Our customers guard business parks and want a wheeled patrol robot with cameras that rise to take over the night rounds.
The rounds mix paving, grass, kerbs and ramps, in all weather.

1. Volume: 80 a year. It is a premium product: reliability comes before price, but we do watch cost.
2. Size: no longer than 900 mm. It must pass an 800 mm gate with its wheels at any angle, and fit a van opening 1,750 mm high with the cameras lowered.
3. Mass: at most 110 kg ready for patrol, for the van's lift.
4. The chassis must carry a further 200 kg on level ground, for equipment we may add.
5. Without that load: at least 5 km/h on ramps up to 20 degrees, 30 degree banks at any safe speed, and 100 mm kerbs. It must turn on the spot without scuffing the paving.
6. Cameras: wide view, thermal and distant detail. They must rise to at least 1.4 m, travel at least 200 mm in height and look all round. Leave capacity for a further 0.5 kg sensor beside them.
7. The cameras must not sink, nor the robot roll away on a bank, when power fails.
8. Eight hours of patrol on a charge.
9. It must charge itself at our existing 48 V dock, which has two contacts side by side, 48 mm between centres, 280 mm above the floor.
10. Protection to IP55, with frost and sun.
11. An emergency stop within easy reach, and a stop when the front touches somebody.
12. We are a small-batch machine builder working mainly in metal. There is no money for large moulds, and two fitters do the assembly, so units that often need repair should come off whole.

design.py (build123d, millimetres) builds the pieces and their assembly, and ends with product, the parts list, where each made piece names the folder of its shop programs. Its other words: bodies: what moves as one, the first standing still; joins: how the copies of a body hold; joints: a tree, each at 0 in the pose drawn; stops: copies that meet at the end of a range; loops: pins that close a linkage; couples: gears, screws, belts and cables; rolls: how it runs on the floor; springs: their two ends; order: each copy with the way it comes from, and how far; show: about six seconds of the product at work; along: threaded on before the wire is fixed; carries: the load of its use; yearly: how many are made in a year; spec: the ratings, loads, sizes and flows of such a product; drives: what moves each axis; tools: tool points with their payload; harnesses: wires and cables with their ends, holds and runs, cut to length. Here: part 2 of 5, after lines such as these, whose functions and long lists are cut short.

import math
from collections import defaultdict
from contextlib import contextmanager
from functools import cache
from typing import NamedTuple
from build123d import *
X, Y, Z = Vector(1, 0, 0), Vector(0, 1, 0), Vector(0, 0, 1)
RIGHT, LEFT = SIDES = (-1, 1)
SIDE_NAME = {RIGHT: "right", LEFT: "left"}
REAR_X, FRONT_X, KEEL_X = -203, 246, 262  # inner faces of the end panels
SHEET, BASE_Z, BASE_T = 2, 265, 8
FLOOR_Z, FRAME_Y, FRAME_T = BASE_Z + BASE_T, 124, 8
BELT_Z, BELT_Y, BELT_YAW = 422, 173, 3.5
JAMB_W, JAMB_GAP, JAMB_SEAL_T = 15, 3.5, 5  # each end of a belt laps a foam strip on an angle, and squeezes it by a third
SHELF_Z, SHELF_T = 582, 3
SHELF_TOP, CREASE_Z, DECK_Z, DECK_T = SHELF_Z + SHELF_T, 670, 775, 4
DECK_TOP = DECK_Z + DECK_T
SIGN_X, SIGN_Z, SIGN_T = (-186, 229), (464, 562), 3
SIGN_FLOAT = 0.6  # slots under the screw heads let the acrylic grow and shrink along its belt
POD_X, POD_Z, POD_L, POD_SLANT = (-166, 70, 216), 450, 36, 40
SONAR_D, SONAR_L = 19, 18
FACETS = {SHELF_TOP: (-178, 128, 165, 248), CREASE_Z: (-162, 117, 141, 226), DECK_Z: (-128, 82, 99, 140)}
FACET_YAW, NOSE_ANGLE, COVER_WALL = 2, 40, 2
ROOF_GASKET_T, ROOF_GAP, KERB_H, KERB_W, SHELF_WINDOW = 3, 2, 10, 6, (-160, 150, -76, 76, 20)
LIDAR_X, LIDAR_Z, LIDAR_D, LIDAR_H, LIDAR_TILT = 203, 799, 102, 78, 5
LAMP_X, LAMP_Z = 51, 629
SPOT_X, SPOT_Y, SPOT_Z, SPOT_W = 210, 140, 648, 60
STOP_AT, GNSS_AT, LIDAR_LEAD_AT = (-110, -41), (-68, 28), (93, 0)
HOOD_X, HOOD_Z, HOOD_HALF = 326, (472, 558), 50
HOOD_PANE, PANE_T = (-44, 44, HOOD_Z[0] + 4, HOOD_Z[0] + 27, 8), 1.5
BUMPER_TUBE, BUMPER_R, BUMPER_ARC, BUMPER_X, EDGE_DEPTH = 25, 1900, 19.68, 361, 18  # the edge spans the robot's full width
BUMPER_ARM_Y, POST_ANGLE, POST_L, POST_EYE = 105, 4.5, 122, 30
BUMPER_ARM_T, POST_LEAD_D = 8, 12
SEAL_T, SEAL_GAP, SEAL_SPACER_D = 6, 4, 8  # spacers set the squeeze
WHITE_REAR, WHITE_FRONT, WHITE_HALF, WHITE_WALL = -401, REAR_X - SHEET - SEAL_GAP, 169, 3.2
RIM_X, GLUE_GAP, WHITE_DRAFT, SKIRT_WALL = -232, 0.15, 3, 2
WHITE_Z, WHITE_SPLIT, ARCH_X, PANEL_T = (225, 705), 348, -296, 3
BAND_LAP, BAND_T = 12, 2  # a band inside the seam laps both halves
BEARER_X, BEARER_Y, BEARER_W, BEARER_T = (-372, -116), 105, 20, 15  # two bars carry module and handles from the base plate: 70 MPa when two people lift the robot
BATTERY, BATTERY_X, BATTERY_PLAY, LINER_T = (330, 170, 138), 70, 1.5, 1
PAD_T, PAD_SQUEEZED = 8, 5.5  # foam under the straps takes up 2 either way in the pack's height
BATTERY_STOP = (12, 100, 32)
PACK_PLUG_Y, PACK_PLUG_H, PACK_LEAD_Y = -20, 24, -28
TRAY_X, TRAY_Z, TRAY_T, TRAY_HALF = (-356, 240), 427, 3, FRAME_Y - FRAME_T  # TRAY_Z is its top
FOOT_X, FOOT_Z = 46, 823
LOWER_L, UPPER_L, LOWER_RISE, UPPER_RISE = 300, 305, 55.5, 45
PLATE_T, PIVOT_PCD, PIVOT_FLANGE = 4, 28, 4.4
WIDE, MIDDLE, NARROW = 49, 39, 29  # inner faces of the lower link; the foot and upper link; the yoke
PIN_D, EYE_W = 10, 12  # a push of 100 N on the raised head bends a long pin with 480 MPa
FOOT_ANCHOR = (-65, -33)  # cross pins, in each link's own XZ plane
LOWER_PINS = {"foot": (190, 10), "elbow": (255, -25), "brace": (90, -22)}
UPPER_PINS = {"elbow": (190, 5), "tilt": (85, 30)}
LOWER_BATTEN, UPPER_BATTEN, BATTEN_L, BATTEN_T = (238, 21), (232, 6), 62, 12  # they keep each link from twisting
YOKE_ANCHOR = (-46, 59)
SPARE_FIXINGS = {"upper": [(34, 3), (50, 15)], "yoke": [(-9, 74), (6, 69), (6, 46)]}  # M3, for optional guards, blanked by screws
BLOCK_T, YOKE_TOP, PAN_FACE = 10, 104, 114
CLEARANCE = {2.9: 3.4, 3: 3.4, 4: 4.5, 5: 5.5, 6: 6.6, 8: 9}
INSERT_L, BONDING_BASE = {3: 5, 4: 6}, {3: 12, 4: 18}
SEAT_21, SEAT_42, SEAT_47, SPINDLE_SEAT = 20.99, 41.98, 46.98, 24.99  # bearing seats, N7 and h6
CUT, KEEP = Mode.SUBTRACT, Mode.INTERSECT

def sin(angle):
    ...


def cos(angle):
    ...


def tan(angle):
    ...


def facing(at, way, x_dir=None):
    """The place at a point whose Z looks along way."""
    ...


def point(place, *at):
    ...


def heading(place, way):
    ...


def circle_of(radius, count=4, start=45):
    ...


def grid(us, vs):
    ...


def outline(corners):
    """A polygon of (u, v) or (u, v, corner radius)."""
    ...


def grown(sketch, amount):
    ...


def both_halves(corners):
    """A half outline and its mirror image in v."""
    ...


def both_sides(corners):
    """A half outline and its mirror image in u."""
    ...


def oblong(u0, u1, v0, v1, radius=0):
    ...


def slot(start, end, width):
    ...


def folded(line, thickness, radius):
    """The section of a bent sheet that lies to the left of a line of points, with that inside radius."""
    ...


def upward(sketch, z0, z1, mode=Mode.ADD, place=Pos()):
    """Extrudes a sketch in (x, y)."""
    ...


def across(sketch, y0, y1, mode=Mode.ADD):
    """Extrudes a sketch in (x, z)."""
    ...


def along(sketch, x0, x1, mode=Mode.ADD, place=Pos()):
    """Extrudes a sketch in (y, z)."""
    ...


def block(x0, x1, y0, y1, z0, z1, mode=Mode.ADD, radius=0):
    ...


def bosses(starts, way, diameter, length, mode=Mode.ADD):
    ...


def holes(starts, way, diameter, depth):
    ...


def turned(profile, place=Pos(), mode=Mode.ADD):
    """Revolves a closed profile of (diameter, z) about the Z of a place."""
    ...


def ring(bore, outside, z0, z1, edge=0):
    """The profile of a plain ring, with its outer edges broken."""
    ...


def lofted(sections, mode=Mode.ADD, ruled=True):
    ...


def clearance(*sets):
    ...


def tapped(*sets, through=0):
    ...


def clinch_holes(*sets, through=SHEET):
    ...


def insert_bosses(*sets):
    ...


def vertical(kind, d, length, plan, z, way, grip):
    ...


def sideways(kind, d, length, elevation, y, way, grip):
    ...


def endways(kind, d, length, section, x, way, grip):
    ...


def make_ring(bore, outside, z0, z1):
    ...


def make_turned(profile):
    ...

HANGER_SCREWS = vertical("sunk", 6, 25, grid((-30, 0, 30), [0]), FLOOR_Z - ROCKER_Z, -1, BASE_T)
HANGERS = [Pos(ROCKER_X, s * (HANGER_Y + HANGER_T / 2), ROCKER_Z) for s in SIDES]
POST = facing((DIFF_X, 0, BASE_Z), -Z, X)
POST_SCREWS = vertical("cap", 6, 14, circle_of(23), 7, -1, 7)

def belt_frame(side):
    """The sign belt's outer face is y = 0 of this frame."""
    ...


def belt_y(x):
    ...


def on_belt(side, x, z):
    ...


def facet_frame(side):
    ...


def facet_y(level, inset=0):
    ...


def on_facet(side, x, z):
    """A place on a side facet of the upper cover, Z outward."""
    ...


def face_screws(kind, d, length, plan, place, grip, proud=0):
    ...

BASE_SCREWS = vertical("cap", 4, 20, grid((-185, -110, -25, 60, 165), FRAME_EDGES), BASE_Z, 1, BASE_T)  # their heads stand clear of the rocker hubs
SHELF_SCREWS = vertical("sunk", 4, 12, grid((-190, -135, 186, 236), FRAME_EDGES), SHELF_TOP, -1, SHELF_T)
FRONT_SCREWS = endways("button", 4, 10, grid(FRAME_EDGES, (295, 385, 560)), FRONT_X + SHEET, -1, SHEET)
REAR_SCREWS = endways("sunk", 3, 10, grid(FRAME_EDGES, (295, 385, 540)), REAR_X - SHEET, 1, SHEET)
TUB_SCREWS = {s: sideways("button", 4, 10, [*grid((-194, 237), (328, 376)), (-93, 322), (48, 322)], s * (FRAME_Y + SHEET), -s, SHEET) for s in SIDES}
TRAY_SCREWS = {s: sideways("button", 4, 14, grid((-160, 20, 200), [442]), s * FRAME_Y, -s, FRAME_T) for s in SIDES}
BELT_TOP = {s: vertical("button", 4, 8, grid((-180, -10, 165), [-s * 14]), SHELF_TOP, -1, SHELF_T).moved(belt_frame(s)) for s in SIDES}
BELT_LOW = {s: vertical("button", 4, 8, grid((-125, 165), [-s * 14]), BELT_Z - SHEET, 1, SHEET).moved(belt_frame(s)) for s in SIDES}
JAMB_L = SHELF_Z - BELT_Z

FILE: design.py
JAMBS = {end: [facing((end, s * (belt_y(end + way * JAMB_W / 2) - SHEET - JAMB_GAP), BELT_Z + JAMB_L / 2), Z * -s * way, X * way) for s in SIDES] for end, way in ((REAR_X, 1), (FRONT_X, -1))}
SIGN_HOLES = grid((SIGN_X[0] + 62, SIGN_X[1] - 62), (SIGN_Z[0] + 8, SIGN_Z[1] - 8)) + grid((SIGN_X[0] + 10, SIGN_X[1] - 10), [sum(SIGN_Z) / 2])
SIGN_SCREWS = {s: sideways("button", 3, 8, SIGN_HOLES, s * SIGN_T, -s, SIGN_T).moved(belt_frame(s)) for s in SIDES}
POD_SCREWS = vertical("tapping", 2.9, 9.5, [(0, -15), (0, 15)], -SHEET, 1, SHEET)
POD_FACE, CORNER_POD_FACE = Pos(0, 0, POD_L), Rot(0, POD_SLANT, 0) * Pos(0, 0, POD_L + 6)
LEG_SOCKET_X, LEG_SOCKET_Y = (-105, -65, 78), 144
LEG_SOCKETS = {s: [facing((x, s * LEG_SOCKET_Y, BELT_Z - SHEET), -Z, way) for x, way in zip(LEG_SOCKET_X, (-X, X, X))] for s in SIDES}
# Both fans draw air up through the skirt and blow it over computer, boards and drivers; it leaves downward under the belts
OUTLET, OUTLET_X, OUTLET_Y = (100, 20), 6, 143
INLET, INLET_X, VENT_SLOT = (56, 220), -340, 8
FRONT_GLANDS = [facing((FRONT_X + SHEET, s * 96, 300), X, Z) for s in SIDES]
BUMPER_SCREWS = {s: vertical("cap", 6, 16, grid((195, 230), [s * BUMPER_ARM_Y]), BASE_Z - BUMPER_ARM_T, 1, BUMPER_ARM_T) for s in SIDES}
# With bumper, front panel and front stop off, and the straps slackened from below, the battery slides off its connector and out, 8 under the tray's screws
STRAP_X, STRAP_W, STRAP_T, STRAP_H = (-66, 140), 24, 2, LINER_T + BATTERY[2] + PAD_SQUEEZED
STRAP_SCREWS = vertical("button", 6, 20, grid([0], (-102, 102)), -BASE_T, 1, BASE_T)
BATTERY_STOPS = [Pos(BATTERY_X + s * ((BATTERY[0] + BATTERY_STOP[0]) / 2 + BATTERY_PLAY), 0, FLOOR_Z) for s in SIDES]
STOP_SCREWS = vertical("button", 6, 20, grid([0], (-40, 40)), -BASE_T, 1, BASE_T)
ON_STOP = Pos(0, PACK_PLUG_Y, BATTERY_STOP[2])  # the battery's connector stands on the rear stop
PACK_PLUG_SCREWS = vertical("button", 4, 10, grid([0], (-23, 23)), 3, -1, 3)
TOWER_X, TOWER_HALF, TOWER_T = -8, 96, 3
TOWERS = {s: facet_frame(s) * Pos(TOWER_X, 0, 0) * Rot(0, 0, 90 - 90 * s) for s in SIDES}
TOWER_FOOT = vertical("button", 4, 10, grid((-88, 88), [facet_y(SHELF_TOP) - 34]), SHELF_TOP + TOWER_T, -1, TOWER_T)
DECK_SCREWS = vertical("button", 4, 10, grid((-70, 0, 70), [facet_y(DECK_Z) - 19]), DECK_TOP, -1, DECK_T)
FACET_SCREWS = {s: face_screws("button", 4, 8, [(x * k, v * -s) for x, v in ((68, 27), (84, -27)) for k in SIDES], on_facet(s, TOWER_X, 719), SHEET) for s in SIDES}
NOSE_LEAN = math.degrees(math.atan((FACETS[SHELF_TOP][3] - FACETS[CREASE_Z][3]) / (CREASE_Z - SHELF_TOP)))
NOSE_FACE = Pos(FACETS[SHELF_TOP][3] - COVER_WALL, 0, SHELF_TOP) * Rot(0, 90 - NOSE_LEAN, 0) * Pos(0, 0, SHEET)
NOSE_SCREWS = face_screws("button", 4, 8, grid((-30, -70), (-25, 25)), NOSE_FACE, SHEET)
NOSE_FOOT = vertical("button", 4, 10, grid([205], (-20, 20)), SHELF_TOP + TOWER_T, -1, TOWER_T)
LAMPS = {s: on_facet(s, LAMP_X - 4, LAMP_Z) for s in SIDES}
LAMP_SCREWS = vertical("button", 3, 10, grid((-65, 65), [0]), 5, -1, 5)
LIDAR = Pos(LIDAR_X, 0, LIDAR_Z) * Rot(0, LIDAR_TILT, 0)
LIDAR_SCREWS = vertical("cap", 4, 12, [(-22, -15), (-22, 15), (-4, 0)], -6, 1, 6)
SPOTS = {s: Pos(SPOT_X, s * SPOT_Y, SHELF_TOP) for s in SIDES}
SPOT_FOOT = vertical("button", 4, 8, grid((-8, 8), [0]), SHEET, -1, SHEET)
SPOT_PIVOT_Z = 40
SPOT_SCREWS = [sideways("button", 5, 8, [(0, SPOT_PIVOT_Z)], s * (SPOT_W / 2 + SHEET), -s, SHEET) for s in SIDES]
SPOT_LOCKS = {s: sideways("button", 3, 8, [(9, SPOT_PIVOT_Z - 4)], -s * (SPOT_W / 2 + SHEET), s, SHEET) for s in SIDES}  # inboard
SPOT_LEAD = (172, 133)
HOOD_SCREWS = endways("button", 4, 8, grid((-33, 33), (513, 551)), KEEL_X, 1, SHEET)
# These blank the fixings for optional guards and sensors
KEEL_SCREWS = endways("button", 4, 8, grid((-25, 25), [570]), KEEL_X + SHEET, -1, 0)
HOOD_SIDE_SCREWS = [sideways("button", 3, 6, grid([HOOD_X - 10], (529, 542)), s * 40, -s, 0) for s in SIDES]
SCANNER = facing((HOOD_X - 3, 0, 529), X, Y)
SCANNER_SCREWS = vertical("button", 3, 8, grid((-22, 22), (-20, 20)), 3, -1, 3)
DEPTH_CAMERA = Pos(HOOD_X - 15.5, 0, HOOD_Z[0] + 3)
DEPTH_SCREWS = vertical("button", 3, 8, grid([0], (-22.5, 22.5)), -3, 1, 3)
WHITE_SCREWS = endways("button", 4, 14, grid((-146, 146), (475, 565)), REAR_X, -1, SHEET + SEAL_GAP)
UNDERSIDE = Pos(RIM_X, 0, WHITE_SPLIT) * Rot(0, WHITE_DRAFT, 0) * Pos(-RIM_X, 0, 0)  # of the white housing
FLANKS = {s: Pos(RIM_X, s * WHITE_HALF, 0) * Rot(0, 0, s * WHITE_DRAFT) * Pos(-RIM_X, 0, 0) for s in SIDES}
DOCK_LEAD = UNDERSIDE * Pos(-365, 0, WHITE_WALL)
SKIRT_SCREWS = vertical("button", 4, 10, grid((-373, -315), (-132, 132)), -SKIRT_WALL, 1, SKIRT_WALL + WHITE_WALL).moved(UNDERSIDE)  # driven from below, through wells
BEARER_SCREWS = vertical("cap", 6, 25, grid((-190, -128), [0]), BASE_Z - BEARER_T, 1, BEARER_T)
BEARERS = [Pos(0, s * BEARER_Y, 0) for s in SIDES]
PANEL_HOLES = [(-378, 408), (-357, 461), (-289, 461), (-274, 424), (-282, 396), (-246, 372), (-370, 332)]
PANEL_SCREWS = {s: sideways("button", 3, 10, PANEL_HOLES, s * PANEL_T, -s, PANEL_T).moved(FLANKS[s]) for s in SIDES}
FLANK_SCREWS = {s: sideways("button", 3, 8, [(-360, 514), (-244, 522)], 0, -s, WHITE_WALL).moved(FLANKS[s]) for s in SIDES}  # they blank the fixings for optional modules
FITTING_X, FITTING_Z = {"Charge socket": -360, "Power button": -328, "Reset button": -294}, 436
FITTINGS = {name: FLANKS[RIGHT] * facing((x, -PANEL_T, FITTING_Z), -Y, X) for name, x in FITTING_X.items()}
SPEAKERS = {s: FLANKS[s] * facing((-273, -s * WHITE_WALL, 655), Y * -s, X) for s in SIDES}
FANS, FAN_T = [UNDERSIDE * Pos(-346, s * 62, WHITE_WALL) for s in SIDES], 25
FAN_SCREWS = vertical("button", 4, 35, grid((-35.75, 35.75), (-35.75, 35.75)), -WHITE_WALL, 1, WHITE_WALL + FAN_T)  # for 80 mm fans
INLET_AT = facing((INLET_X, 0, WHITE_Z[0]), -Z, X)
INLET_SCREWS = vertical("button", 3, 8, grid((-20, 20), (-INLET[1] / 2 - 6, INLET[1] / 2 + 6)), 4, -1, 4)
DRAINS = [point(UNDERSIDE, RIM_X - BAND_LAP - 2, s * 100, -1) for s in SIDES]
REAR_SONARS = [facing((WHITE_REAR, y, POD_Z + 10), -X, Y) for y in (-120, -40, 40, 120)]
AIR_SENSOR = facing((WHITE_REAR, 0, 505), -X, Y)
DOCK, DOCK_POLE = facing((WHITE_REAR, 0, 280), -X, Y), 24
DOCK_SCREWS = vertical("button", 4, 14, grid((-52, 52), [0]), 8, -1, 8)
HANDLES = {s: FLANKS[s] * facing((-361, 0, 276), Y * s, X) for s in SIDES}
HANDLE_PAD = 7  # the skirt's wall behind a handle
HANDLE_SCREWS = vertical("cap", 4, 20, grid((-21, 21), [0]), 14, -1, 14)
FOOT_SCREWS = vertical("cap", 6, 14, grid((FOOT_X - 30, FOOT_X, FOOT_X + 30), (-21, 21)), DECK_Z, 1, DECK_T)


# ---------------------------------------------------------------- body: frame and panels

def keel(grow=0):
    """The left half of the front panel's inner face in plan."""
    return [(FRONT_X + grow, 76 + grow / 4), (KEEL_X + grow, 48 + grow / 4)]


def make_base_plate():
    with BuildPart() as part:
        upward(outline(both_halves([(REAR_X, FRAME_Y), (FRONT_X - 0.5, FRAME_Y), *keel(-0.5)])), BASE_Z, FLOOR_Z)
        clearance(BASE_SCREWS, *[HANGER_SCREWS.moved(h) for h in HANGERS], *[STRAP_SCREWS.moved(Pos(x, 0, FLOOR_Z)) for x in STRAP_X])
        clearance(*map(STOP_SCREWS.moved, BATTERY_STOPS))
        tapped(POST_SCREWS.moved(POST), *BUMPER_SCREWS.values(), *map(BEARER_SCREWS.moved, BEARERS), through=BASE_T)
        tapped(*[unit_screws(name).moved(place) for name, place in ON_FLOOR], through=BASE_T)
    return part.part


def make_side_frame():
    """Drawn on the left; the right one is the same piece."""
    y0 = FRAME_Y - FRAME_T
    with BuildPart() as part:
        across(oblong(REAR_X, FRONT_X, FLOOR_Z, SHELF_Z), y0, FRAME_Y)
        for x0, x1 in ((-185, -101), (-85, 40), (56, 228)):
            across(oblong(x0, x1, FLOOR_Z + 22, 428, 12), y0, FRAME_Y, CUT)
        for x0, x1 in ((-185, 62), (76, 228)):
            across(oblong(x0, x1, 450, SHELF_Z - 20, 12), y0, FRAME_Y, CUT)
        clearance(TRAY_SCREWS[LEFT])
        tapped(TUB_SCREWS[LEFT], through=FRAME_T)
        tapped(*[s._replace(seats=[p for p in s.seats if p[1] > 0]) for s in (BASE_SCREWS, SHELF_SCREWS, FRONT_SCREWS, REAR_SCREWS)])
    return part.part


def opening(size, rim=0):
    x, y = size[0] / 2 + rim, size[1] / 2 + rim
    return oblong(-x, x, -y, y, 3)


def vent_slots(size, count, slot_size):
    """They keep fingers out while a filter is off."""
    with BuildSketch() as sketch, GridLocations(size[0] / count[0], size[1] / count[1], *count):
        RectangleRounded(*slot_size, 3)
    return sketch.sketch


def make_tub_side(side):
    x0, x1 = REAR_X, FRONT_X
    with BuildPart() as part:
        along(folded([(200, BELT_Z), (FRAME_Y, BELT_Z), (FRAME_Y, BASE_Z + 1)], SHEET, SHEET), x0, x1)  # clear of the stop pegs
        upward(outline([(x0, 0), (x1, 0), (x1, belt_y(x1) - 3), (x0, belt_y(x0) - 3)]), BASE_Z, BELT_Z, KEEP)
        holes([(x, LEG_SOCKET_Y, BELT_Z) for x in LEG_SOCKET_X], -Z, 20.2, SHEET)
        upward(vent_slots(OUTLET, (10, 1), (VENT_SLOT, OUTLET[1])), -SHEET, 0, CUT, Pos(OUTLET_X, OUTLET_Y, BELT_Z))
        clearance(TUB_SCREWS[LEFT], BELT_LOW[LEFT])
        if side == RIGHT:
            mirror(about=Plane.XZ, mode=Mode.REPLACE)
    return part.part


def make_tub_side_left():
    return make_tub_side(LEFT)


def make_tub_side_right():
    return make_tub_side(RIGHT)


def make_belt(side):
    back = belt_frame(LEFT).inverse()
    with BuildPart() as part:
        along(folded([(-21, BELT_Z), (0, BELT_Z), (0, SHELF_Z), (-21, SHELF_Z)], SHEET, SHEET), REAR_X + 0.2, FRONT_X)
        for end, way in ((REAR_X + 0.2, 1), (FRONT_X, -1)):  # the flanges end at the jambs, behind a relief that the foam backs
            for edge in (BELT_Z, SHELF_Z):
                block(end, end + way * (JAMB_W + 1), -30, 0, edge - 5, edge + 5, CUT)
            block(end, end + way * (JAMB_W - 0.2), -SHEET, 0, BELT_Z, SHELF_Z)
        holes([(x, 0, POD_Z) for x in POD_X], -Y, 16, SHEET)
        block(SPOT_X - 15, FRONT_X, -30, -14, SHELF_Z - SHEET, SHELF_Z, CUT, 3)  # clears the spotlight's screws
        block(-85, 100, -30, -10, BELT_Z, BELT_Z + SHEET, CUT, 3)  # clears the leg sockets and the air outlet
        clearance(*[POD_SCREWS.moved(back * on_belt(LEFT, x, POD_Z)) for x in POD_X])
        clinch_holes(*[s[LEFT].moved(back) for s in (BELT_TOP, BELT_LOW, SIGN_SCREWS)])
        if side == RIGHT:
            mirror(about=Plane.XZ, mode=Mode.REPLACE)
    return part.part


def make_belt_left():
    return make_belt(LEFT)


def make_belt_right():
    return make_belt(RIGHT)


def make_jamb():
    with BuildPart() as part:
        upward(outline([(0, 0), (JAMB_W, 0), (JAMB_W, SHEET), (SHEET, SHEET), (SHEET, JAMB_W), (0, JAMB_W)]), 0.5 - JAMB_L / 2, JAMB_L / 2 - 0.5)
    return part.part


def make_jamb_seal():
    """Drawn unsqueezed."""
    with BuildPart() as part:
        block(0, JAMB_W + 1.5, -JAMB_SEAL_T, 0, -JAMB_L / 2, JAMB_L / 2)
    return part.part


def make_sign_plate():
    with BuildPart() as part:
        across(oblong(*SIGN_X, *SIGN_Z, 9), 0, SIGN_T)
        holes([(x, 0, POD_Z) for x in POD_X[:2]], Y, 48, SIGN_T)
        holes([(POD_X[2] + 2, 0, POD_Z)], Y, 58, SIGN_T)
        for x, z in SIGN_HOLES:
            across(slot((x - SIGN_FLOAT, z), (x + SIGN_FLOAT, z), CLEARANCE[SIGN_SCREWS[LEFT].d]), 0, SIGN_T, CUT)
    return part.part


def make_sonar_pod():
    with BuildPart() as part:
        turned([(SONAR_D, 0), (45, 0), (41, POD_L + 2, 2), (27, POD_L + 2), (25, POD_L), (SONAR_D, POD_L)])
        turned([(0, 0), (41, 0), (37.5, POD_L - 2), (SONAR_D + 4, POD_L - 2), (SONAR_D + 4, POD_L - 12), (0, POD_L - 12)], mode=CUT)
        bosses(POD_SCREWS.at(SHEET), Z, 12, 12)
        holes(POD_SCREWS.at(SHEET), Z, 2.3, 10)
    return part.part


def make_corner_pod():
    slant, length = Rot(0, POD_SLANT, 0), POD_L + 6
    with BuildPart() as part:
        turned([(SONAR_D, -25), (43, -25), (41, length + 2, 2), (27, length + 2), (25, length), (SONAR_D, length)], slant)
        block(-60, 60, -30, 30, -60, 0, CUT)
        holes(POD_SCREWS.at(SHEET), Z, 2.3, 10)
    return part.part


def make_sonar(potted=False):
    with BuildPart() as part:
        turned([(0, -SONAR_L), (SONAR_D - 1, -SONAR_L), (SONAR_D - 0.1, 1 - SONAR_L), (SONAR_D - 0.1, 0), (24, 0), (24, 2.5, 1), (0, 2.5)])
        if not potted:
            sockets("Sonar")
    return part.part


def make_front_sonar():
    return make_sonar(potted=True)


def body_section(x):
    """The tub and belts, seen from the end at x."""
    half = [(FRAME_Y + SHEET, BASE_Z), (FRAME_Y + SHEET, BELT_Z - SHEET, 3), (belt_y(x), BELT_Z - SHEET, 4), (belt_y(x), SHELF_Z)]
    return outline(both_sides(half))


def make_front_panel():
    with BuildPart() as part:
        upward(folded(both_halves([(FRONT_X, 170), *keel()]), SHEET, 4), BASE_Z, SHELF_Z)
        along(body_section(FRONT_X), FRONT_X, KEEL_X + SHEET, KEEP)
        along(oblong(-24, 24, 478, 542, 6), KEEL_X, KEEL_X + SHEET, CUT)
        holes([g.position for g in FRONT_GLANDS], -X, 12.2, SHEET)
        clearance(FRONT_SCREWS, HOOD_SCREWS)
        clinch_holes(KEEL_SCREWS)
    return part.part


def make_rear_wall():
    with BuildPart() as part:
        along(body_section(REAR_X), REAR_X - SHEET, REAR_X)
        half = [(105, 365, 10), (105, 418, 2), (TRAY_HALF + 2, 418, 2), (TRAY_HALF + 2, 456, 2), (112, 456, 2), (112, 565, 10)]
        along(outline(both_sides(half)), REAR_X - SHEET, REAR_X, CUT)
        clearance(REAR_SCREWS, WHITE_SCREWS)
    return part.part


def make_shelf():
    x0, x1 = REAR_X - SHEET, FRONT_X + SHEET
    with BuildPart() as part:
        upward(outline(both_halves([(x0, belt_y(x0), 3), (x1, belt_y(x1), 3), *keel(SHEET)])), SHELF_Z, SHELF_TOP)
        upward(oblong(*SHELF_WINDOW), SHELF_Z, SHELF_TOP, CUT)
        holes([(SPOT_LEAD[0], s * SPOT_LEAD[1], SHELF_Z) for s in SIDES], Z, 7, SHELF_T)
        clearance(SHELF_SCREWS, *BELT_TOP.values())
        clinch_holes(NOSE_FOOT, *[TOWER_FOOT.moved(t) for t in TOWERS.values()], *[SPOT_FOOT.moved(p) for p in SPOTS.values()], through=SHELF_T)
    return part.part


def make_tower():
    """Carries deck and upper cover; it leans with the cover's upper facet."""
    knee, top = facet_y(CREASE_Z, COVER_WALL), facet_y(DECK_Z, COVER_WALL)
    back = TOWERS[LEFT].inverse()
    with BuildPart() as part:
        along(folded([(knee - 28, SHELF_TOP), (knee, SHELF_TOP), (knee, CREASE_Z), (top, DECK_Z), (top - 25, DECK_Z)], TOWER_T, 3), -TOWER_HALF, TOWER_HALF)
        across(oblong(-76, 76, 604, 654, 10), knee - TOWER_T, knee, CUT)
        upward(oblong(-55, 55, -32, 32, 10), -10, 0, CUT, back * on_facet(LEFT, TOWER_X, 721))
        clearance(TOWER_FOOT)
        clinch_holes(DECK_SCREWS, FACET_SCREWS[LEFT].moved(back), through=TOWER_T)
    return part.part


def make_nose_bracket():
    heel = FACETS[SHELF_TOP][3] - COVER_WALL
    with BuildPart() as part:
        across(folded([(heel - 50, SHELF_TOP), (heel, SHELF_TOP), (heel - 78 * tan(NOSE_LEAN), SHELF_TOP + 78)], TOWER_T, 3), -33, 33)
        clearance(NOSE_FOOT)
        clinch_holes(NOSE_SCREWS, through=TOWER_T)
    return part.part


def facet_corners(level):
    """The upper cover's inner corners at a level, from the right rear round by the nose."""
    rear, half, corner, nose = FACETS[level]
    mitre, slant = COVER_WALL / cos((NOSE_ANGLE - FACET_YAW) / 2), (NOSE_ANGLE + FACET_YAW) / 2
    x, y = corner - mitre * sin(slant), half - corner * tan(FACET_YAW) - mitre * cos(slant)
    rear, nose = rear + COVER_WALL, nose - COVER_WALL
    return [Vector(u, -v, level) for u, v in both_halves([(rear, y + (x - rear) * tan(FACET_YAW)), (x, y), (nose, y - (nose - x) * tan(NOSE_ANGLE))])]


def make_roof_gasket():
    """The upper cover's foot stands on it; drawn unsqueezed."""
    foot = outline([(p.X, p.Y) for p in facet_corners(SHELF_TOP)])
    with BuildPart() as part:
        upward(grown(foot, SHEET + 1), SHELF_TOP, SHELF_TOP + ROOF_GASKET_T)
        upward(grown(foot, -1), SHELF_TOP, SHELF_TOP + ROOF_GASKET_T, CUT)
    return part.part


def make_shelf_kerb():
    """An upstand round the opening above the boards."""
    with BuildPart() as part:
        upward(grown(oblong(*SHELF_WINDOW), KERB_W), SHELF_TOP, SHELF_TOP + KERB_H)
        upward(oblong(*SHELF_WINDOW), SHELF_TOP, SHELF_TOP + KERB_H, CUT)
    return part.part


FACET_NAMES = ["Cover side right", "Cover cheek right", "Cover front", "Cover cheek left", "Cover side left", "Cover rear"]


def facet_edges(name):
    k = FACET_NAMES.index(name)
    return [(corners[k], corners[(k + 1) % 6]) for corners in map(facet_corners, FACETS)]


def facet_plane(name, upper=True):
    """The inner face of a facet, from the middle of its crease: Y up the slope, Z outward."""
    low, (a, b), high = facet_edges(name)
    return Plane((a + b) / 2, b - a, (b - a).cross(high[0] - a if upper else a - low[0]))


HATCHES = {s: facet_plane(f"Cover cheek {SIDE_NAME[s]}").location * Pos(0, 0, SHEET) for s in SIDES}
HATCH_HOLES = [(-25, 56), (-33, 90)]  # on the right cheek
HATCH_SCREWS = {s: face_screws("button", 3, 8, [(-s * u, v) for u, v in HATCH_HOLES], HATCHES[s], SHEET, SHEET) for s in SIDES}
BACK_SCREWS = [face_screws("button", 4, 8, grid((-u, u), [v]), facet_plane("Cover rear", v > 0).location, 0, SHEET) for u, v in ((98, 34), (114, -48))]  # they blank spare fixings
BROW = facet_plane("Cover front").location
PEDESTAL_SCREWS = vertical("button", 4, 8, grid((-29, 29), (60, 115)), 0, 1, SHEET).moved(BROW)


def make_facet(name):
    """Two flats with one bend between them; neighbours meet at their inner edges, for an outside corner weld."""
    low, (a, b), high = facet_edges(name)
    lower, upper = facet_plane(name, False), facet_plane(name)
    angle, half = lower.z_dir.get_angle(upper.z_dir), (b - a).length / 2 - 0.2
    setback = SHEET * tan(angle / 2)
    side = LEFT if "left" in name else RIGHT
    with BuildPart() as part:
        for plane, edge, way in ((lower, low, -1), (upper, high, 1)):
            short = (SHEET * plane.z_dir.Z if way > 0 else -ROOF_GAP) / plane.y_dir.Z
            far = [(p.X, p.Y - short) for p in map(plane.to_local_coords, edge[::-1])]
            upward(outline([(-half, way * setback), (half, way * setback), *far]), 0, SHEET, place=plane.location)
        bend = lower.location * Pos(0, -setback, 0)
        revolve(bend * Plane.XZ.location * oblong(-half, half, 0, SHEET), Axis(point(bend, 0, 0, -SHEET), -lower.x_dir), angle)
        if "side" in name:
            holes([LAMPS[side].position], heading(LAMPS[side], -Z), 12, SHEET)
            clinch_holes(LAMP_SCREWS.moved(LAMPS[side]))
            clearance(FACET_SCREWS[side])
        if "cheek" in name:
            upward(outline([(-side * u, v, 5) for u, v in ((-12, 24), (26, 24), (-12, 88))]), -SHEET, 0, CUT, HATCHES[side])
            clinch_holes(HATCH_SCREWS[side])
        if "front" in name:
            clearance(NOSE_SCREWS, PEDESTAL_SCREWS)
        if "rear" in name:
            clinch_holes(*BACK_SCREWS)
    return part.part


def make_cover_side_right():
    return make_facet("Cover side right")


def make_cover_cheek_right():
    return make_facet("Cover cheek right")


def make_cover_front():
    return make_facet("Cover front")


def make_cover_cheek_left():
    return make_facet("Cover cheek left")


def make_cover_side_left():
    return make_facet("Cover side left")


def make_cover_rear():
    return make_facet("Cover rear")


DECK_FRONT, DECK_LAP = 112, 11


def pedestal(inset):
    """The lidar's pedestal flares from the nose's crease to the tilted seat."""
    shape = lambda back, front, half: outline(both_halves([(back + inset, half - 16 - inset, 8), (front - inset, half - inset, half - 10 - inset)]))
    with BuildPart() as part:
        lofted([(Plane.XY.offset(CREASE_Z + 2), shape(140, 224, 37)), (Plane.XY.offset(712), shape(130, 234, 42)), (Plane(LIDAR).offset(-2.4 * inset), shape(-88, 52, 54))])
        heel, top = point(BROW, 0, -20, SHEET + inset), DECK_Z + inset
        slope = heading(BROW, Y)
        across(outline([(heel.X, heel.Z), (heel.X + slope.X / slope.Z * (top - heel.Z), top), (80, top), (80, heel.Z)]), -60, 60, CUT)
    return part.part


def deck_plan():
    return grown(outline([(p.X, p.Y) for p in facet_corners(DECK_Z)]), SHEET)

def ledge_plan():
    """The inside of the upper cover's nose, a gasket's thickness under the deck."""
    share = ROOF_GAP / (DECK_Z - CREASE_Z)
    corners = [top + (crease - top) * share for top, crease in zip(facet_corners(DECK_Z), facet_corners(CREASE_Z))]
    with BuildSketch() as sketch:
        add(outline([(p.X, p.Y) for p in corners]))
        add(oblong(DECK_FRONT - DECK_LAP, 150, -90, 90), mode=KEEP)
    return sketch.sketch


def make_cover_ledge():
    """Welded tight from wall to wall, under the seam between deck and lidar pedestal."""
    with BuildPart() as part:
        upward(ledge_plan(), DECK_Z - ROOF_GAP - SHEET, DECK_Z - ROOF_GAP)
    return part.part


def make_ledge_gasket():
    """Deck and pedestal both lie on it; drawn unsqueezed."""
    with BuildPart() as part:
        upward(ledge_plan(), DECK_Z - ROOF_GAP, DECK_Z - ROOF_GAP + ROOF_GASKET_T)
    return part.part


def make_lidar_pedestal():
    with BuildPart() as part:
        upward(deck_plan(), DECK_Z, DECK_TOP)
        block(-150, DECK_FRONT + 0.3, -90, 90, DECK_Z, DECK_TOP, CUT)
        add(pedestal(0))
        add(pedestal(2.5), mode=CUT)
        upward(oblong(-22, 22, 45, 128, 6), 0, 7, CUT, BROW)
        insert_bosses(PEDESTAL_SCREWS)
        for z in (730, 753, 776):  # vents
            across(oblong(215, 270, z - 2.5, z + 2.5), -26, 26, CUT)
        holes([(222.5, 0, CREASE_Z + 11)], X, 4, 10)  # drain
        clearance(LIDAR_SCREWS.moved(LIDAR))
    return part.part


def make_hatch():
    with BuildPart() as part:
        upward(outline([(-22, 14, 4), (43, 14, 4), (-13, 112, 4), (-48, 112, 4)]), -SHEET / 2, SHEET / 2)
        holes([(u, v, -SHEET / 2) for u, v in HATCH_HOLES], Z, CLEARANCE[3], SHEET)
    return part.part


def make_deck():
    with BuildPart() as part:
        upward(deck_plan(), DECK_Z, DECK_TOP)
        block(DECK_FRONT, 150, -90, 90, DECK_Z, DECK_TOP, CUT)
        for at, diameter in ((STOP_AT, 22.3), (GNSS_AT, 12.2), ((FOOT_X, 0), 12.2), (LIDAR_LEAD_AT, 11)):
            holes([(*at, DECK_Z)], Z, diameter, DECK_T)
        clearance(FOOT_SCREWS, *[DECK_SCREWS.moved(t) for t in TOWERS.values()])
    return part.part


def make_sensor_hood():
    x0, (z0, z1) = KEEL_X + SHEET, HOOD_Z
    with BuildPart() as part:
        half = [(HOOD_HALF, z0, 4), (HOOD_HALF, 504, 4), (40, 514, 4), (40, z1, 4)]
        along(outline(both_sides(half)), x0, HOOD_X)
        inner = [(HOOD_HALF - 3, z0 + 3), (HOOD_HALF - 3, 502.5), (37, 512.5), (37, z1 - 3)]
        along(outline(both_sides(inner)), x0, HOOD_X - 3, CUT)
        along(grown(oblong(*HOOD_PANE), -3), HOOD_X - 3, HOOD_X, CUT)
        along(grown(oblong(*HOOD_PANE), 0.4), HOOD_X - PANE_T, HOOD_X, CUT)
        holes([SCANNER.position], X, 46.8, 3)
        insert_bosses(HOOD_SCREWS, *HOOD_SIDE_SCREWS)
        clearance(SCANNER_SCREWS.moved(SCANNER), DEPTH_SCREWS.moved(DEPTH_CAMERA))
    return part.part


def make_hood_pane():
    with BuildPart() as part:
        along(oblong(*HOOD_PANE), HOOD_X - PANE_T, HOOD_X)
    return part.part


def make_spot_bracket():
    half = SPOT_W / 2 + SHEET
    with BuildPart() as part:
        along(folded([(-half, SPOT_PIVOT_Z + 10), (-half, 22), (-14, 0), (14, 0), (half, 22), (half, SPOT_PIVOT_Z + 10)], SHEET, SHEET), -16, 16)
        fillet(part.edges().filter_by(Axis.Y).group_by(Axis.Z)[-1], 10)
        clearance(SPOT_FOOT, *SPOT_SCREWS, *SPOT_LOCKS.values())
    return part.part


# ---------------------------------------------------------------- bumper

BUMPER = Pos(BUMPER_X - BUMPER_R, 0, BASE_Z + BUMPER_TUBE / 2)  # the centre of its arc
TUBE_WALL, TUBE_CORNER = 2, 3
TUBE_SCREW_ANGLE = BUMPER_ARC / 2 - 0.5  # a screw near each end blanks the fixing for a marker pole
TUBE_SCREWS = vertical("button", 4, 8, [(BUMPER_R * (cos(TUBE_SCREW_ANGLE) - 1), s * BUMPER_R * sin(TUBE_SCREW_ANGLE)) for s in SIDES], BUMPER_TUBE / 2, -1, 0)


def on_bumper(angle):
    return BUMPER * Rot(0, 0, angle) * Pos(BUMPER_R, 0, 0)


def swept(sketch, mode=Mode.ADD):
    """Sweeps a section round the bumper's arc, about the middle of the tube."""
    start = Pos(-BUMPER_R, 0, 0) * Rot(0, 0, -BUMPER_ARC / 2) * Pos(BUMPER_R, 0, 0) * Plane.XZ.location
    revolve(start * sketch, Axis((-BUMPER_R, 0, 0), Z), BUMPER_ARC, mode=mode)


def tube_section(inset=0):
    half = BUMPER_TUBE / 2 - inset
    return oblong(-half, half, -half, half, TUBE_CORNER - inset)


def make_bumper_tube():
    with BuildPart() as part:
        swept(tube_section())
        swept(tube_section(TUBE_WALL), CUT)
        tapped(TUBE_SCREWS, through=TUBE_WALL)
    return part.part


def make_safety_edge():
    back = BUMPER_TUBE / 2
    with BuildPart() as part:
        swept(outline(both_halves([(back, 12), (back + EDGE_DEPTH, 11, 8)])))
    return part.part


def make_tube_plug():
    with BuildPart() as part:
        upward(tube_section(), 0, 3)
        upward(tube_section(TUBE_WALL), -8, 0)
    return part.part


def make_bumper_post():
    with BuildPart() as part:
        upward(tube_section(), -POST_L, 0)
        upward(tube_section(TUBE_WALL), -POST_L, 0, CUT)
        holes([(0, 0, POST_EYE - POST_L)], X, SONAR_D, BUMPER_TUBE)
        holes([(0, 0, POST_EYE - POST_L)], -X, POST_LEAD_D, BUMPER_TUBE)
    return part.part


def make_bumper_arm():
    with BuildPart() as part:
        block(180, BUMPER_X + 4, -15, 15, BASE_Z - BUMPER_ARM_T, BASE_Z, radius=4)
        clearance(BUMPER_SCREWS[LEFT].moved(Pos(0, -BUMPER_ARM_Y, 0)))
    return part.part


# ---------------------------------------------------------------- white module

def white_body(which, inset):
    """The solid of the "shell" behind the seam, the "front" before it, or the "skirt" below; the first two reach 20 past the seam."""
    way = 1 if which == "front" else -1
    far, past = (WHITE_FRONT if way > 0 else WHITE_REAR) - way * inset, RIM_X - way * 20
    lean = lambda x: inset + way * (x - RIM_X) * tan(WHITE_DRAFT)
    low, top = (lambda x: WHITE_SPLIT + lean(x)), (lambda x: WHITE_Z[1] - lean(x))
    corners = {"shell": [(past, low(past)), (far, low(far), 14 - inset), (far, 535 - inset / 4, 60 - inset), (-317 + 0.55 * inset, top(-317), 50 - inset), (past, top(past))],
               "front": [(past, low(past)), (far, low(far), 14 - inset), (far, top(far), 26 - inset), (past, top(past))],
               "skirt": [(past, WHITE_Z[0] + inset), (far, WHITE_Z[0] + inset, 16 - inset), (far, 400, 16), (past, 400)]}[which]
    with BuildPart() as part:
        across(outline(corners), -200, 200)
        upward(outline(both_halves([(x, WHITE_HALF - lean(x)) for x in (past, far + way)])), 200, 720, KEEP)
        flanks = [face for face in part.faces() if abs(face.normal_at().Y) > 0.9]
        fillet([edge for face in flanks for edge in face.edges() if abs(edge.center().X - past) > 1], 12 - inset)
    return part.part


def formed_shell(which):
    add(white_body(which, 0))
    add(white_body(which, WHITE_WALL), mode=CUT)
    way = 1 if which == "front" else -1
    block(RIM_X + way * GLUE_GAP / 2, RIM_X + way * 200, -200, 200, 200, 720, KEEP)


def make_rear_housing():
    with BuildPart() as part:
        formed_shell("shell")
        for speaker in SPEAKERS.values():
            holes([point(speaker, u, v, 1) for u, v in [(0, 0), *circle_of(7, 6), *circle_of(14, 12)]], heading(speaker, -Z), 2.5, 5)
        for fan in FANS:
            holes([point(fan, u, v, 1) for u, v in circle_of(26.5, 6, 0)], heading(fan, -Z), 24, 5)
            holes(FAN_SCREWS.moved(fan).at(-1), heading(fan, Z), CLEARANCE[4], 5)
        holes(DRAINS, heading(UNDERSIDE, Z), 3.5, 5)
        for screws in FLANK_SCREWS.values():
            holes(screws.at(-1), screws.way, CLEARANCE[3], 5)
        for screws in PANEL_SCREWS.values():
            holes(screws.seats[:-1], screws.way, CLEARANCE[3], 8)
        for fitting in FITTINGS.values():
            holes([fitting.position], heading(fitting, -Z), 25, 8)
        holes([point(DOCK_LEAD, 0, 0, 1)], heading(DOCK_LEAD, -Z), 12.2, 5)
        holes([s.position for s in REAR_SONARS], X, SONAR_D, 5)
        holes([AIR_SENSOR.position], X, 16.2, 5)
        holes(SKIRT_SCREWS.at(SKIRT_WALL - 1), SKIRT_SCREWS.way, CLEARANCE[4], 5)
    return part.part


TRAY_WINDOW = (-119, 119, 372, 572, 10)


def make_housing_front():
    with BuildPart() as part:
        formed_shell("front")
        along(oblong(*TRAY_WINDOW), WHITE_FRONT - 5, WHITE_FRONT, CUT)
        holes(WHITE_SCREWS.at(WHITE_SCREWS.grip), -X, CLEARANCE[4], WHITE_WALL)
    return part.part


def make_seam_band():
    """Its two tapers centre the halves on each other; it is slit at the bottom, and springs to the size of their rims."""
    with BuildPart() as part:
        for which, way in (("shell", -1), ("front", 1)):
            with BuildPart():
                add(white_body(which, WHITE_WALL + GLUE_GAP))
                add(white_body(which, WHITE_WALL + GLUE_GAP + BAND_T), mode=CUT)
                block(RIM_X, RIM_X + way * BAND_LAP, -200, 200, 200, 720, KEEP)
        block(RIM_X - 20, RIM_X + 20, -4, 4, WHITE_SPLIT, WHITE_SPLIT + 20, CUT)
        for x, _, z in (*PANEL_SCREWS[LEFT].seats, *FLANK_SCREWS[LEFT].seats):
            if x > RIM_X - 20:  # clears the bonding nuts
                across(oblong(x - 20, x + 7.5, z - 8, z + 8, 7), -200, 200, CUT)
    return part.part


def make_module_bearer():
    (tip, root), half = BEARER_X, BEARER_W / 2
    with BuildPart() as part:
        upward(outline(both_halves([(tip, half - 2), (tip + 6, half), (root, half, 3)])), BASE_Z - BEARER_T, BASE_Z)
        clearance(BEARER_SCREWS)
    return part.part


def make_housing_seal():
    half = [(126, 357, 8), (126, 424, 8), (158, 424, 8), (158, 580, 8)]
    x1 = REAR_X - SHEET
    with BuildPart() as part:
        along(outline(both_sides(half)), x1 - SEAL_T, x1)
        along(oblong(*TRAY_WINDOW), x1 - SEAL_T, x1, CUT)
        holes(WHITE_SCREWS.seats, -X, SEAL_SPACER_D, SHEET + SEAL_T)
    return part.part


def make_rear_skirt():
    with BuildPart() as part:
        for inset, mode in ((0, Mode.ADD), (SKIRT_WALL, CUT)):
            with BuildPart(mode=mode):
                add(white_body("skirt", inset))
                block(WHITE_REAR - 1, ARCH_X - inset, -200, 200, 200, 420, KEEP)
                upward(oblong(-420, -200, -200, 200), -inset, 100, CUT, UNDERSIDE)
        upward(oblong(WHITE_REAR + 8, ARCH_X - 8, -120, 120, 8), -SKIRT_WALL, 0, CUT, UNDERSIDE)
        upward(vent_slots(INLET, (1, 22), (INLET[0], VENT_SLOT)), -SKIRT_WALL, 0, CUT, INLET_AT)
        insert_bosses(DOCK_SCREWS.moved(DOCK), INLET_SCREWS.moved(INLET_AT))
        for screws in PANEL_SCREWS.values():
            bosses(screws.at(PANEL_T + 1)[-1:], screws.way, 9, 6)
            holes(screws.seats[-1:], screws.way, screws.d + 1, 12)
        holes([DOCK.position], X, 20, SKIRT_WALL)
        with BuildPart():  # screw wells
            bosses(SKIRT_SCREWS.at(1), -SKIRT_SCREWS.way, 14, 140)
            block(WHITE_REAR, ARCH_X, -200, 200, WHITE_Z[0] + 1, 420, KEEP)
        holes(SKIRT_SCREWS.seats, -SKIRT_SCREWS.way, 11, 140)
        clearance(SKIRT_SCREWS)
        for side, handle in HANDLES.items():  # a rib ties each handle's pad to the socket for a bearer
            (x, flank, _), y, under = handle.position, side * BEARER_Y, BASE_Z - BEARER_T
            socket = lambda more: oblong(y - BEARER_W / 2 - 0.5 - more, y + BEARER_W / 2 + 0.5 + more, under - more, BASE_Z + 0.3 + more)
            upward(oblong(-31, 45, -40, 40, 6), -HANDLE_PAD, -1, place=handle)
            along(outline([(y, under - 12), (flank - side * 3, under - 12), (flank - side * 3, 312), (y, BASE_Z + 2)]), x - 4, x + 4)
            along(socket(3), BEARER_X[0] - 3.5, ARCH_X)
            along(socket(0), BEARER_X[0] - 0.5, ARCH_X, CUT)
            lofted([(Plane.YZ.offset(ARCH_X - 4), socket(0)), (Plane.YZ.offset(ARCH_X), socket(1.5))], CUT)
            holes(HANDLE_SCREWS.moved(handle).at(HANDLE_SCREWS.grip), heading(handle, -Z), HANDLE_SCREWS.d + 1, HANDLE_PAD)
    return part.part


def make_side_panel(fittings=()):
    with BuildPart() as part:
        across(outline([(WHITE_REAR + 12, 300, 4), (ARCH_X, 300, 4), (ARCH_X, 358, 4), (RIM_X, 358, 4), (RIM_X, 488, 6), (-308, 528, 120), (WHITE_REAR + 12, 472, 6)]), 0, PANEL_T)
        holes([(x, 0, z) for x, z in PANEL_HOLES], Y, CLEARANCE[3], PANEL_T)
        for x in fittings:
            holes([(x, 0, FITTING_Z)], Y, 16.2, PANEL_T)
    return part.part


def make_switch_panel():
    return make_side_panel(FITTING_X.values())


# ---------------------------------------------------------------- bought fittings; Z leaves the panel

def make_panel_fitting(crown, thread, depth):
    """A round fitting: its outer profile, and a threaded barrel through the panel."""
    return make_turned([(0, -depth), (thread, -depth), (thread, 0), *crown])


def make_stop_button():
    return make_panel_fitting([(28, 0), (28, 4), (20, 5), (20, 11), (32, 11), (32, 19, 3), (0, 21)], 22, 32)


def make_gnss_receiver():
    return make_panel_fitting([(52, 0), (50, 7, 4), (0, 10)], 12, 14)


def make_power_button():
    return make_panel_fitting([(20, 0), (18, 2), (13, 2), (13, 1.5), (0, 1.5)], 16, 24)


def make_reset_button():
    return make_power_button()


def make_air_sensor():
    return make_panel_fitting([(26, 0), (26, 5, 2), (0, 6)], 16, 22)


def make_charge_socket():
    """GX16, with its dust cap hanging on the strap."""
    with BuildPart() as part:
        turned([(0, -16), (16, -16), (16, 0), (19, 0), (19, 2), (16, 2), (16, 7), (12.5, 7), (12.5, 1), (0, 1)])
        block(-1.5, 1.5, -48, -9, 0.5, 2)
        turned([(0, 0.5), (21, 0.5), (21, 10, 2), (0, 10)], Pos(0, -55, 0))
    return part.part


def make_gland(bore=6.4):
    with BuildPart() as part:
        turned([(bore + 2, -9), (12, -9), (12, 0), (15, 0), (15, 17, 3), (bore, 17), (bore, 8), (bore + 2, 7)])
        with BuildSketch():
            RegularPolygon(7.5, 6, major_radius=False)
            Circle(7, mode=CUT)
        extrude(amount=3)
    return part.part


def make_leg_socket():
    """M23, 19 poles."""
    return make_panel_fitting([(26, 0), (26, 3), (23, 3), (23, 12), (0, 12)], 20, 10)


PLUG_TAIL = (42, 0, 26)


def make_leg_plug():
    """M23, angled; its lead leaves along X."""
    with BuildPart() as part:
        turned([(23, 3), (27, 3), (27, 15), (22, 15), (22, 37, 7), (0, 37), (0, 12), (23, 12)])
        turned([(0, 0), (20, 0), (20, 26), (12, PLUG_TAIL[0]), (0, PLUG_TAIL[0])], facing((0, 0, PLUG_TAIL[2]), X))
    return part.part


def make_grommet(hole=7, panel=SHELF_T, bore=3):
    return make_turned([(bore, -panel - 1.5), (hole, -panel - 1.5), (hole + 2, -panel), (hole, -panel), (hole, 0), (hole + 3, 0), (hole + 3, 1.5), (bore, 1.5)])


def make_deck_grommet():
    return make_grommet(11, DECK_T, 5.5)


def make_lidar():
    with BuildPart() as part:
        turned([(0, 0), (LIDAR_D, 0), (LIDAR_D, 19), (70, 19), (70, 60), (LIDAR_D, 60), (LIDAR_D, LIDAR_H - 4, 4), (0, LIDAR_H)])
        bosses([(-45, 0, 10)], -X, 13, 18)
        tapped(LIDAR_SCREWS)
    return part.part


def make_lidar_window():
    return make_ring(70, LIDAR_D - 1, 19, 60)


def make_lamp_bar():
    with BuildPart() as part:
        upward(oblong(-73, 73, -18, 18, 14), 0, 5)
        upward(oblong(-60, 60, -15, 15, 10), 5, 11)
        for k in range(6):
            turned([(0, 11), (17, 11), (12, 15, 3), (0, 15)], Pos(19 * k - 47.5, 0, 0))
        clearance(LAMP_SCREWS)
    return part.part


def make_spotlight():
    half, mid = SPOT_W / 2, SPOT_Z - SHELF_TOP
    with BuildPart() as part:
        across(outline([(-32, mid - 32, 22), (32, mid - 32), (32, mid + 32), (-32, mid + 32, 22)]), -half, half)
        along(oblong(-half - 3, half + 3, mid - 35, mid + 35, 8), 28, 40)
        along(oblong(-25, 25, mid - 26, mid + 26, 6), 36, 40, CUT)
        for y in (-22, -14, -6, 6, 14, 22):  # cooling fins
            block(-33, -14, y - 2, y + 2, mid - 33, mid + 33, CUT)
        bosses([(40, y, mid + z) for y, z in grid((-27.5, 27.5), (-29.5, 29.5))], X, 5, 1.5)
        tapped(*SPOT_SCREWS, *SPOT_LOCKS.values())
    return part.part


def make_spot_lens():
    mid = SPOT_Z - SHELF_TOP
    with BuildPart() as part:
        along(oblong(-25, 25, mid - 26, mid + 26, 6), 36, 39)
        for y, z in grid((-12, 12), (-12, 12)):
            turned([(0, 0), (21, 0), (14, 3, 4), (0, 3)], facing((39, y, mid + z), X))
    return part.part


def make_scanner():
    with BuildPart() as part:
        block(-26, 26, -25.5, 25.5, -22, 0, radius=4)
        turned([(0, 0), (42, 0), (42, 6), (46, 6), (46, 40, 3), (38, 40), (38, 38), (0, 38)])  # it looks ahead through the barrel's end
        tapped(SCANNER_SCREWS)
        sockets("Scanner")
    return part.part


def make_depth_camera():
    with BuildPart() as part:
        along(oblong(-45, 45, 0, 25, 9), -12.5, 12.5)
        holes([(12.5, y, 12.5) for y in (-32, -15, 8, 30)], -X, 9, 1)
        tapped(DEPTH_SCREWS)
        sockets("Depth camera")
    return part.part


def make_bonding_nut(d):
    return make_turned([(d, 0), (BONDING_BASE[d], 0), (BONDING_BASE[d], 1.2), (2 * d, 1.2), (2 * d, 1.5 * d), (d, 1.5 * d)])


def make_seal_spacer():
    return make_ring(4.3, SEAL_SPACER_D, 0, SEAL_GAP)


def make_dock_block():
    with BuildPart() as part:
        block(-60, 60, -20, 20, 0, 8, radius=5)
        with Locations(*[(s * DOCK_POLE, 0) for s in SIDES]):
            add(make_dock_contact(), mode=CUT)
        clearance(DOCK_SCREWS)
    return part.part


def make_dock_contact():
    with BuildPart() as part:
        block(-16, 16, -14, 14, 5, 10, radius=3)
        block(-18, 18, -16, 16, 4, 5, radius=3)
    return part.part


def make_handle():
    with BuildPart() as part:
        with BuildLine(Plane.XZ):
            FilletPolyline((-21, 0), (-21, 20), (21, 20), (21, 0), radius=7)
        with BuildSketch(Plane.XY):
            with Locations((-21, 0)):
                Circle(3.5)
        sweep()
        for foot in HANDLE_SCREWS.at(HANDLE_SCREWS.grip):
            turned([(0, 0), (14, 0), (14, 2), (10, 4), (10, 20, 1), (0, 20)], Pos(foot))
        holes(HANDLE_SCREWS.seats, Z, 7.5, 12)
        clearance(HANDLE_SCREWS)
    return part.part


# ---------------------------------------------------------------- neck
# Each link lies along X from its own pivot; its +Z is the robot's rear or upper side.

FOOT = Pos(FOOT_X, 0, FOOT_Z)
LOWER = FOOT * Rot(0, LOWER_RISE - 180, 0)
UPPER = Pos(point(LOWER, LOWER_L, 0, 0)) * Rot(0, -UPPER_RISE, 0)
YOKE = Pos(point(UPPER, UPPER_L, 0, 0))
HEAD = YOKE * Pos(0, 0, PAN_FACE)
PIVOT_PIN = [(0, -PLATE_T - 1), (9, -PLATE_T - 1), (9.97, -PLATE_T - 0.5), (9.97, 0), (37, 0), (37, PIVOT_FLANGE), (14.6, PIVOT_FLANGE),
             (14.6, 4.9), (12, 4.9), (12, 10), (11, 10.5), (0, 10.5)]
PIVOT_SCREWS = vertical("button", 4, 8, circle_of(PIVOT_PCD / 2), -PLATE_T, 1, PLATE_T)
FOOT_BLOCK_Z = DECK_TOP - FOOT_Z
CHEEK_SCREWS = {s: sideways("button", 4, 12, grid((-28, 0, 28), [FOOT_BLOCK_Z + BLOCK_T / 2]), s * (MIDDLE + PLATE_T), -s, PLATE_T) for s in SIDES}
YOKE_SCREWS = {s: sideways("button", 4, 12, grid((-25, 25), [YOKE_TOP - BLOCK_T / 2]), s * (NARROW + PLATE_T), -s, PLATE_T) for s in SIDES}
PAN_SCREWS = vertical("button", 3, 16, circle_of(22), YOKE_TOP, -1, BLOCK_T)
PAN_BORE, PAN_SPLIT, PAN_UNDER, RING_TOP = 13, YOKE_TOP - BLOCK_T - 10, YOKE_TOP - BLOCK_T - 36, 96
RING_FACE, RING_CUP = PAN_UNDER - 2, (10, 6)  # the slip ring's solder joints are potted in a cup of this bore and depth
RING_SCREWS = vertical("button", 3, 8, circle_of(10.5, 3, 0), RING_FACE - 2, 1, 4)


def anchor(link, at):
    return point(link, at[0], 0, at[1])


# Push-rod actuators: the eye of the case, the eye of the rod, length closed, stroke, newtons
ACTUATORS = {"foot": (anchor(LOWER, LOWER_PINS["foot"]), anchor(FOOT, FOOT_ANCHOR), 166, 65, 600),
             "elbow": (anchor(LOWER, LOWER_PINS["elbow"]), anchor(UPPER, UPPER_PINS["elbow"]), 152, 85, 600),
             "tilt": (anchor(YOKE, YOKE_ANCHOR), anchor(UPPER, UPPER_PINS["tilt"]), 172, 110, 200)}


def pivot_holes(x, start=45):
    holes([(x, 0, 0)], Y, 10, PLATE_T)
    holes([(x + u, 0, v) for u, v in circle_of(PIVOT_PCD / 2, 4, start)], Y, CLEARANCE[4], PLATE_T)


def plate_holes(places, diameter=CLEARANCE[5]):
    holes([(x, 0, z) for x, z in places], Y, diameter, PLATE_T)


def batten_holes(at):
    return grid([at[0] + s * (BATTEN_L / 2 - 7) for s in SIDES], [at[1]])


def batten_screws(half, side):
    return sideways("button", 5, 14, batten_holes((0, 0)), side * (half + PLATE_T), -side, PLATE_T)


def make_batten(half):
    with BuildPart() as part:
        block(-BATTEN_L / 2, BATTEN_L / 2, -half, half, -BATTEN_T / 2, BATTEN_T / 2, radius=2)
        tapped(*[batten_screws(half, side) for side in SIDES])
    return part.part


def make_lower_batten():
    return make_batten(WIDE)


def make_upper_batten():
    return make_batten(MIDDLE)


def make_foot_cheek():
    with BuildPart() as part:
        across(outline([(-75, FOOT_BLOCK_Z, 2), (38, FOOT_BLOCK_Z, 2), (20, 24, 20), (-20, 24, 20), (-38, -24, 10), (-75, -24, 8)]), 0, PLATE_T)
        plate_holes([(0, 0)], SEAT_21)  # for F6801
        plate_holes([FOOT_ANCHOR])
        plate_holes([(x, z) for x, _, z in CHEEK_SCREWS[LEFT].seats], CLEARANCE[4])
    return part.part


def make_foot_block():
    with BuildPart() as part:
        block(-38, 38, -MIDDLE, MIDDLE, FOOT_BLOCK_Z, FOOT_BLOCK_Z + BLOCK_T, radius=2)
        holes([(0, 0, FOOT_BLOCK_Z)], Z, 25, BLOCK_T)
        tapped(FOOT_SCREWS.moved(FOOT.inverse()), through=BLOCK_T)
        tapped(*CHEEK_SCREWS.values())
    return part.part


def make_lower_link_plate():
    with BuildPart() as part:
        across(outline([(-28, -27, 26), (255, -36, 30), (LOWER_L + 25, -22, 22), (LOWER_L + 25, 25, 24), (110, 35, 200), (-28, 27, 26)]), 0, PLATE_T)
        for k in range(9):  # truss windows; a cross pin stands in place of the seventh
            x, way = 46 + 24 * k, (-1) ** k
            if x == LOWER_PINS["foot"][0]:
                continue
            across(outline([(x - 17, 19 * way, 2), (x + 17, 19 * way, 2), (x, -17 * way, 2)]), 0, PLATE_T, CUT)
        pivot_holes(0, 0)
        pivot_holes(LOWER_L, 0)
        plate_holes(LOWER_PINS.values())
        plate_holes(batten_holes(LOWER_BATTEN))
    return part.part


def make_upper_link_plate():
    with BuildPart() as part:
        across(outline([(-24, -24, 22), (50, -22, 80), (190, -4, 120), (258, -6, 60), (UPPER_L - 8, -26, 26), (UPPER_L + 26, -26, 24),
                        (UPPER_L + 26, 20, 22), (193, 49, 40), (70, 37, 100), (-24, 24, 22)]), 0, PLATE_T)
        plate_holes([(0, 0)], SEAT_21)  # for F6801
        pivot_holes(UPPER_L)
        plate_holes(UPPER_PINS.values())
        plate_holes(batten_holes(UPPER_BATTEN))
        plate_holes(SPARE_FIXINGS["upper"], 3)
    return part.part


def make_yoke_cheek():
    x, z = YOKE_ANCHOR
    with BuildPart() as part:
        across(outline([(-28, -24, 22), (26, -24, 22), (26, 18, 20), (12, 42, 20), (14, 74, 20), (32, 90, 5), (32, YOKE_TOP, 2), (-32, YOKE_TOP, 2), (-32, z + 22, 10),
                        (x - 13, z, 9), (-34, z - 24, 10)]), 0, PLATE_T)
        plate_holes([(0, 0)], SEAT_21)  # for F6801
        plate_holes([YOKE_ANCHOR])
        plate_holes(SPARE_FIXINGS["yoke"], 3)
        plate_holes([(x, z) for x, _, z in YOKE_SCREWS[LEFT].seats], CLEARANCE[4])
    return part.part


def make_yoke_block():
    with BuildPart() as part:
        block(-32, 32, -NARROW, NARROW, YOKE_TOP - BLOCK_T, YOKE_TOP, radius=2)
        holes([(0, 0, YOKE_TOP)], -Z, 36, BLOCK_T)
        clearance(PAN_SCREWS)
        tapped(*YOKE_SCREWS.values())
    return part.part


def make_pivot_pin():
    with BuildPart() as part:
        turned(PIVOT_PIN)
        tapped(PIVOT_SCREWS, through=PIVOT_FLANGE)
    return part.part


def cross_pin_profile(half):
    return ring(0, PIN_D, -half, half, 0.4)


def cross_pin_screws(half):
    return [vertical("button", 5, 14, [(0, 0)], s * (half + PLATE_T), -s, PLATE_T) for s in SIDES]


def sleeve_profile(half):
    return ring(PIN_D + 0.1, PIN_D + 4, 0, half - EYE_W / 2 - 0.2)


def make_cross_pin(half):
    with BuildPart() as part:
        turned(cross_pin_profile(half))
        tapped(*cross_pin_screws(half))
    return part.part


def make_long_pin():
    return make_cross_pin(WIDE)


def make_middle_pin():
    return make_cross_pin(MIDDLE)


def make_short_pin():
    return make_cross_pin(NARROW)


def make_long_sleeve():
    return make_turned(sleeve_profile(WIDE))


def make_middle_sleeve():
    return make_turned(sleeve_profile(MIDDLE))


def make_short_sleeve():
    return make_turned(sleeve_profile(NARROW))


def eye():
    bosses([(0, -EYE_W / 2, 0)], Y, PIN_D + 7, EYE_W)
    holes([(0, -EYE_W / 2, 0)], Y, PIN_D + 0.06, EYE_W)


def make_actuator(name):
    """Along Z from its eye; the motor lies beside the screw tube."""
    closed = ACTUATORS[name][2]
    with BuildPart() as part:
        block(-5, 5, -EYE_W / 2, EYE_W / 2, 0, 12)
        if name == "tilt":
            block(-13, 28, -13, 13, 12, 114, radius=8)
            block(9, 28, -13, 13, -8, 12, radius=8)
        else:
            block(-13, 13, -26, 13, 12, 96, radius=8)
        block(-10, 10, -10, 10, 96, closed - 14, radius=5)
        holes([(0, 0, 16)], Z, 10.1, closed)
        eye()
    return part.part


def make_actuator_rod(name):
    with BuildPart() as part:
        bosses([(0, 0, 0)], -Z, 10, ACTUATORS[name][2] - 16)
        eye()
    return part.part


def make_pan_servo():
    top = YOKE_TOP - BLOCK_T
    with BuildPart() as part:
        turned([(PAN_BORE, PAN_UNDER), (44, PAN_UNDER), (44, top - 16), (51, top - 16), (51, top), (34.1, top), (34.1, PAN_SPLIT), (PAN_BORE, PAN_SPLIT)])
        tapped(PAN_SCREWS, RING_SCREWS)
    return part.part


def make_pan_output():
    with BuildPart() as part:
        turned(ring(PAN_BORE, 34, PAN_SPLIT, PAN_FACE))
        tapped(HEAD_SCREWS.moved(Pos(0, 0, PAN_FACE)))
    return part.part


def make_slip_ring():
    with BuildPart() as part:
        turned([(0, RING_FACE), (28, RING_FACE), (28, PAN_UNDER), (12.5, PAN_UNDER), (12.5, PAN_SPLIT - 0.6), (11.5, PAN_SPLIT - 0.1), (0, PAN_SPLIT - 0.1)])
        clearance(RING_SCREWS)
    return part.part
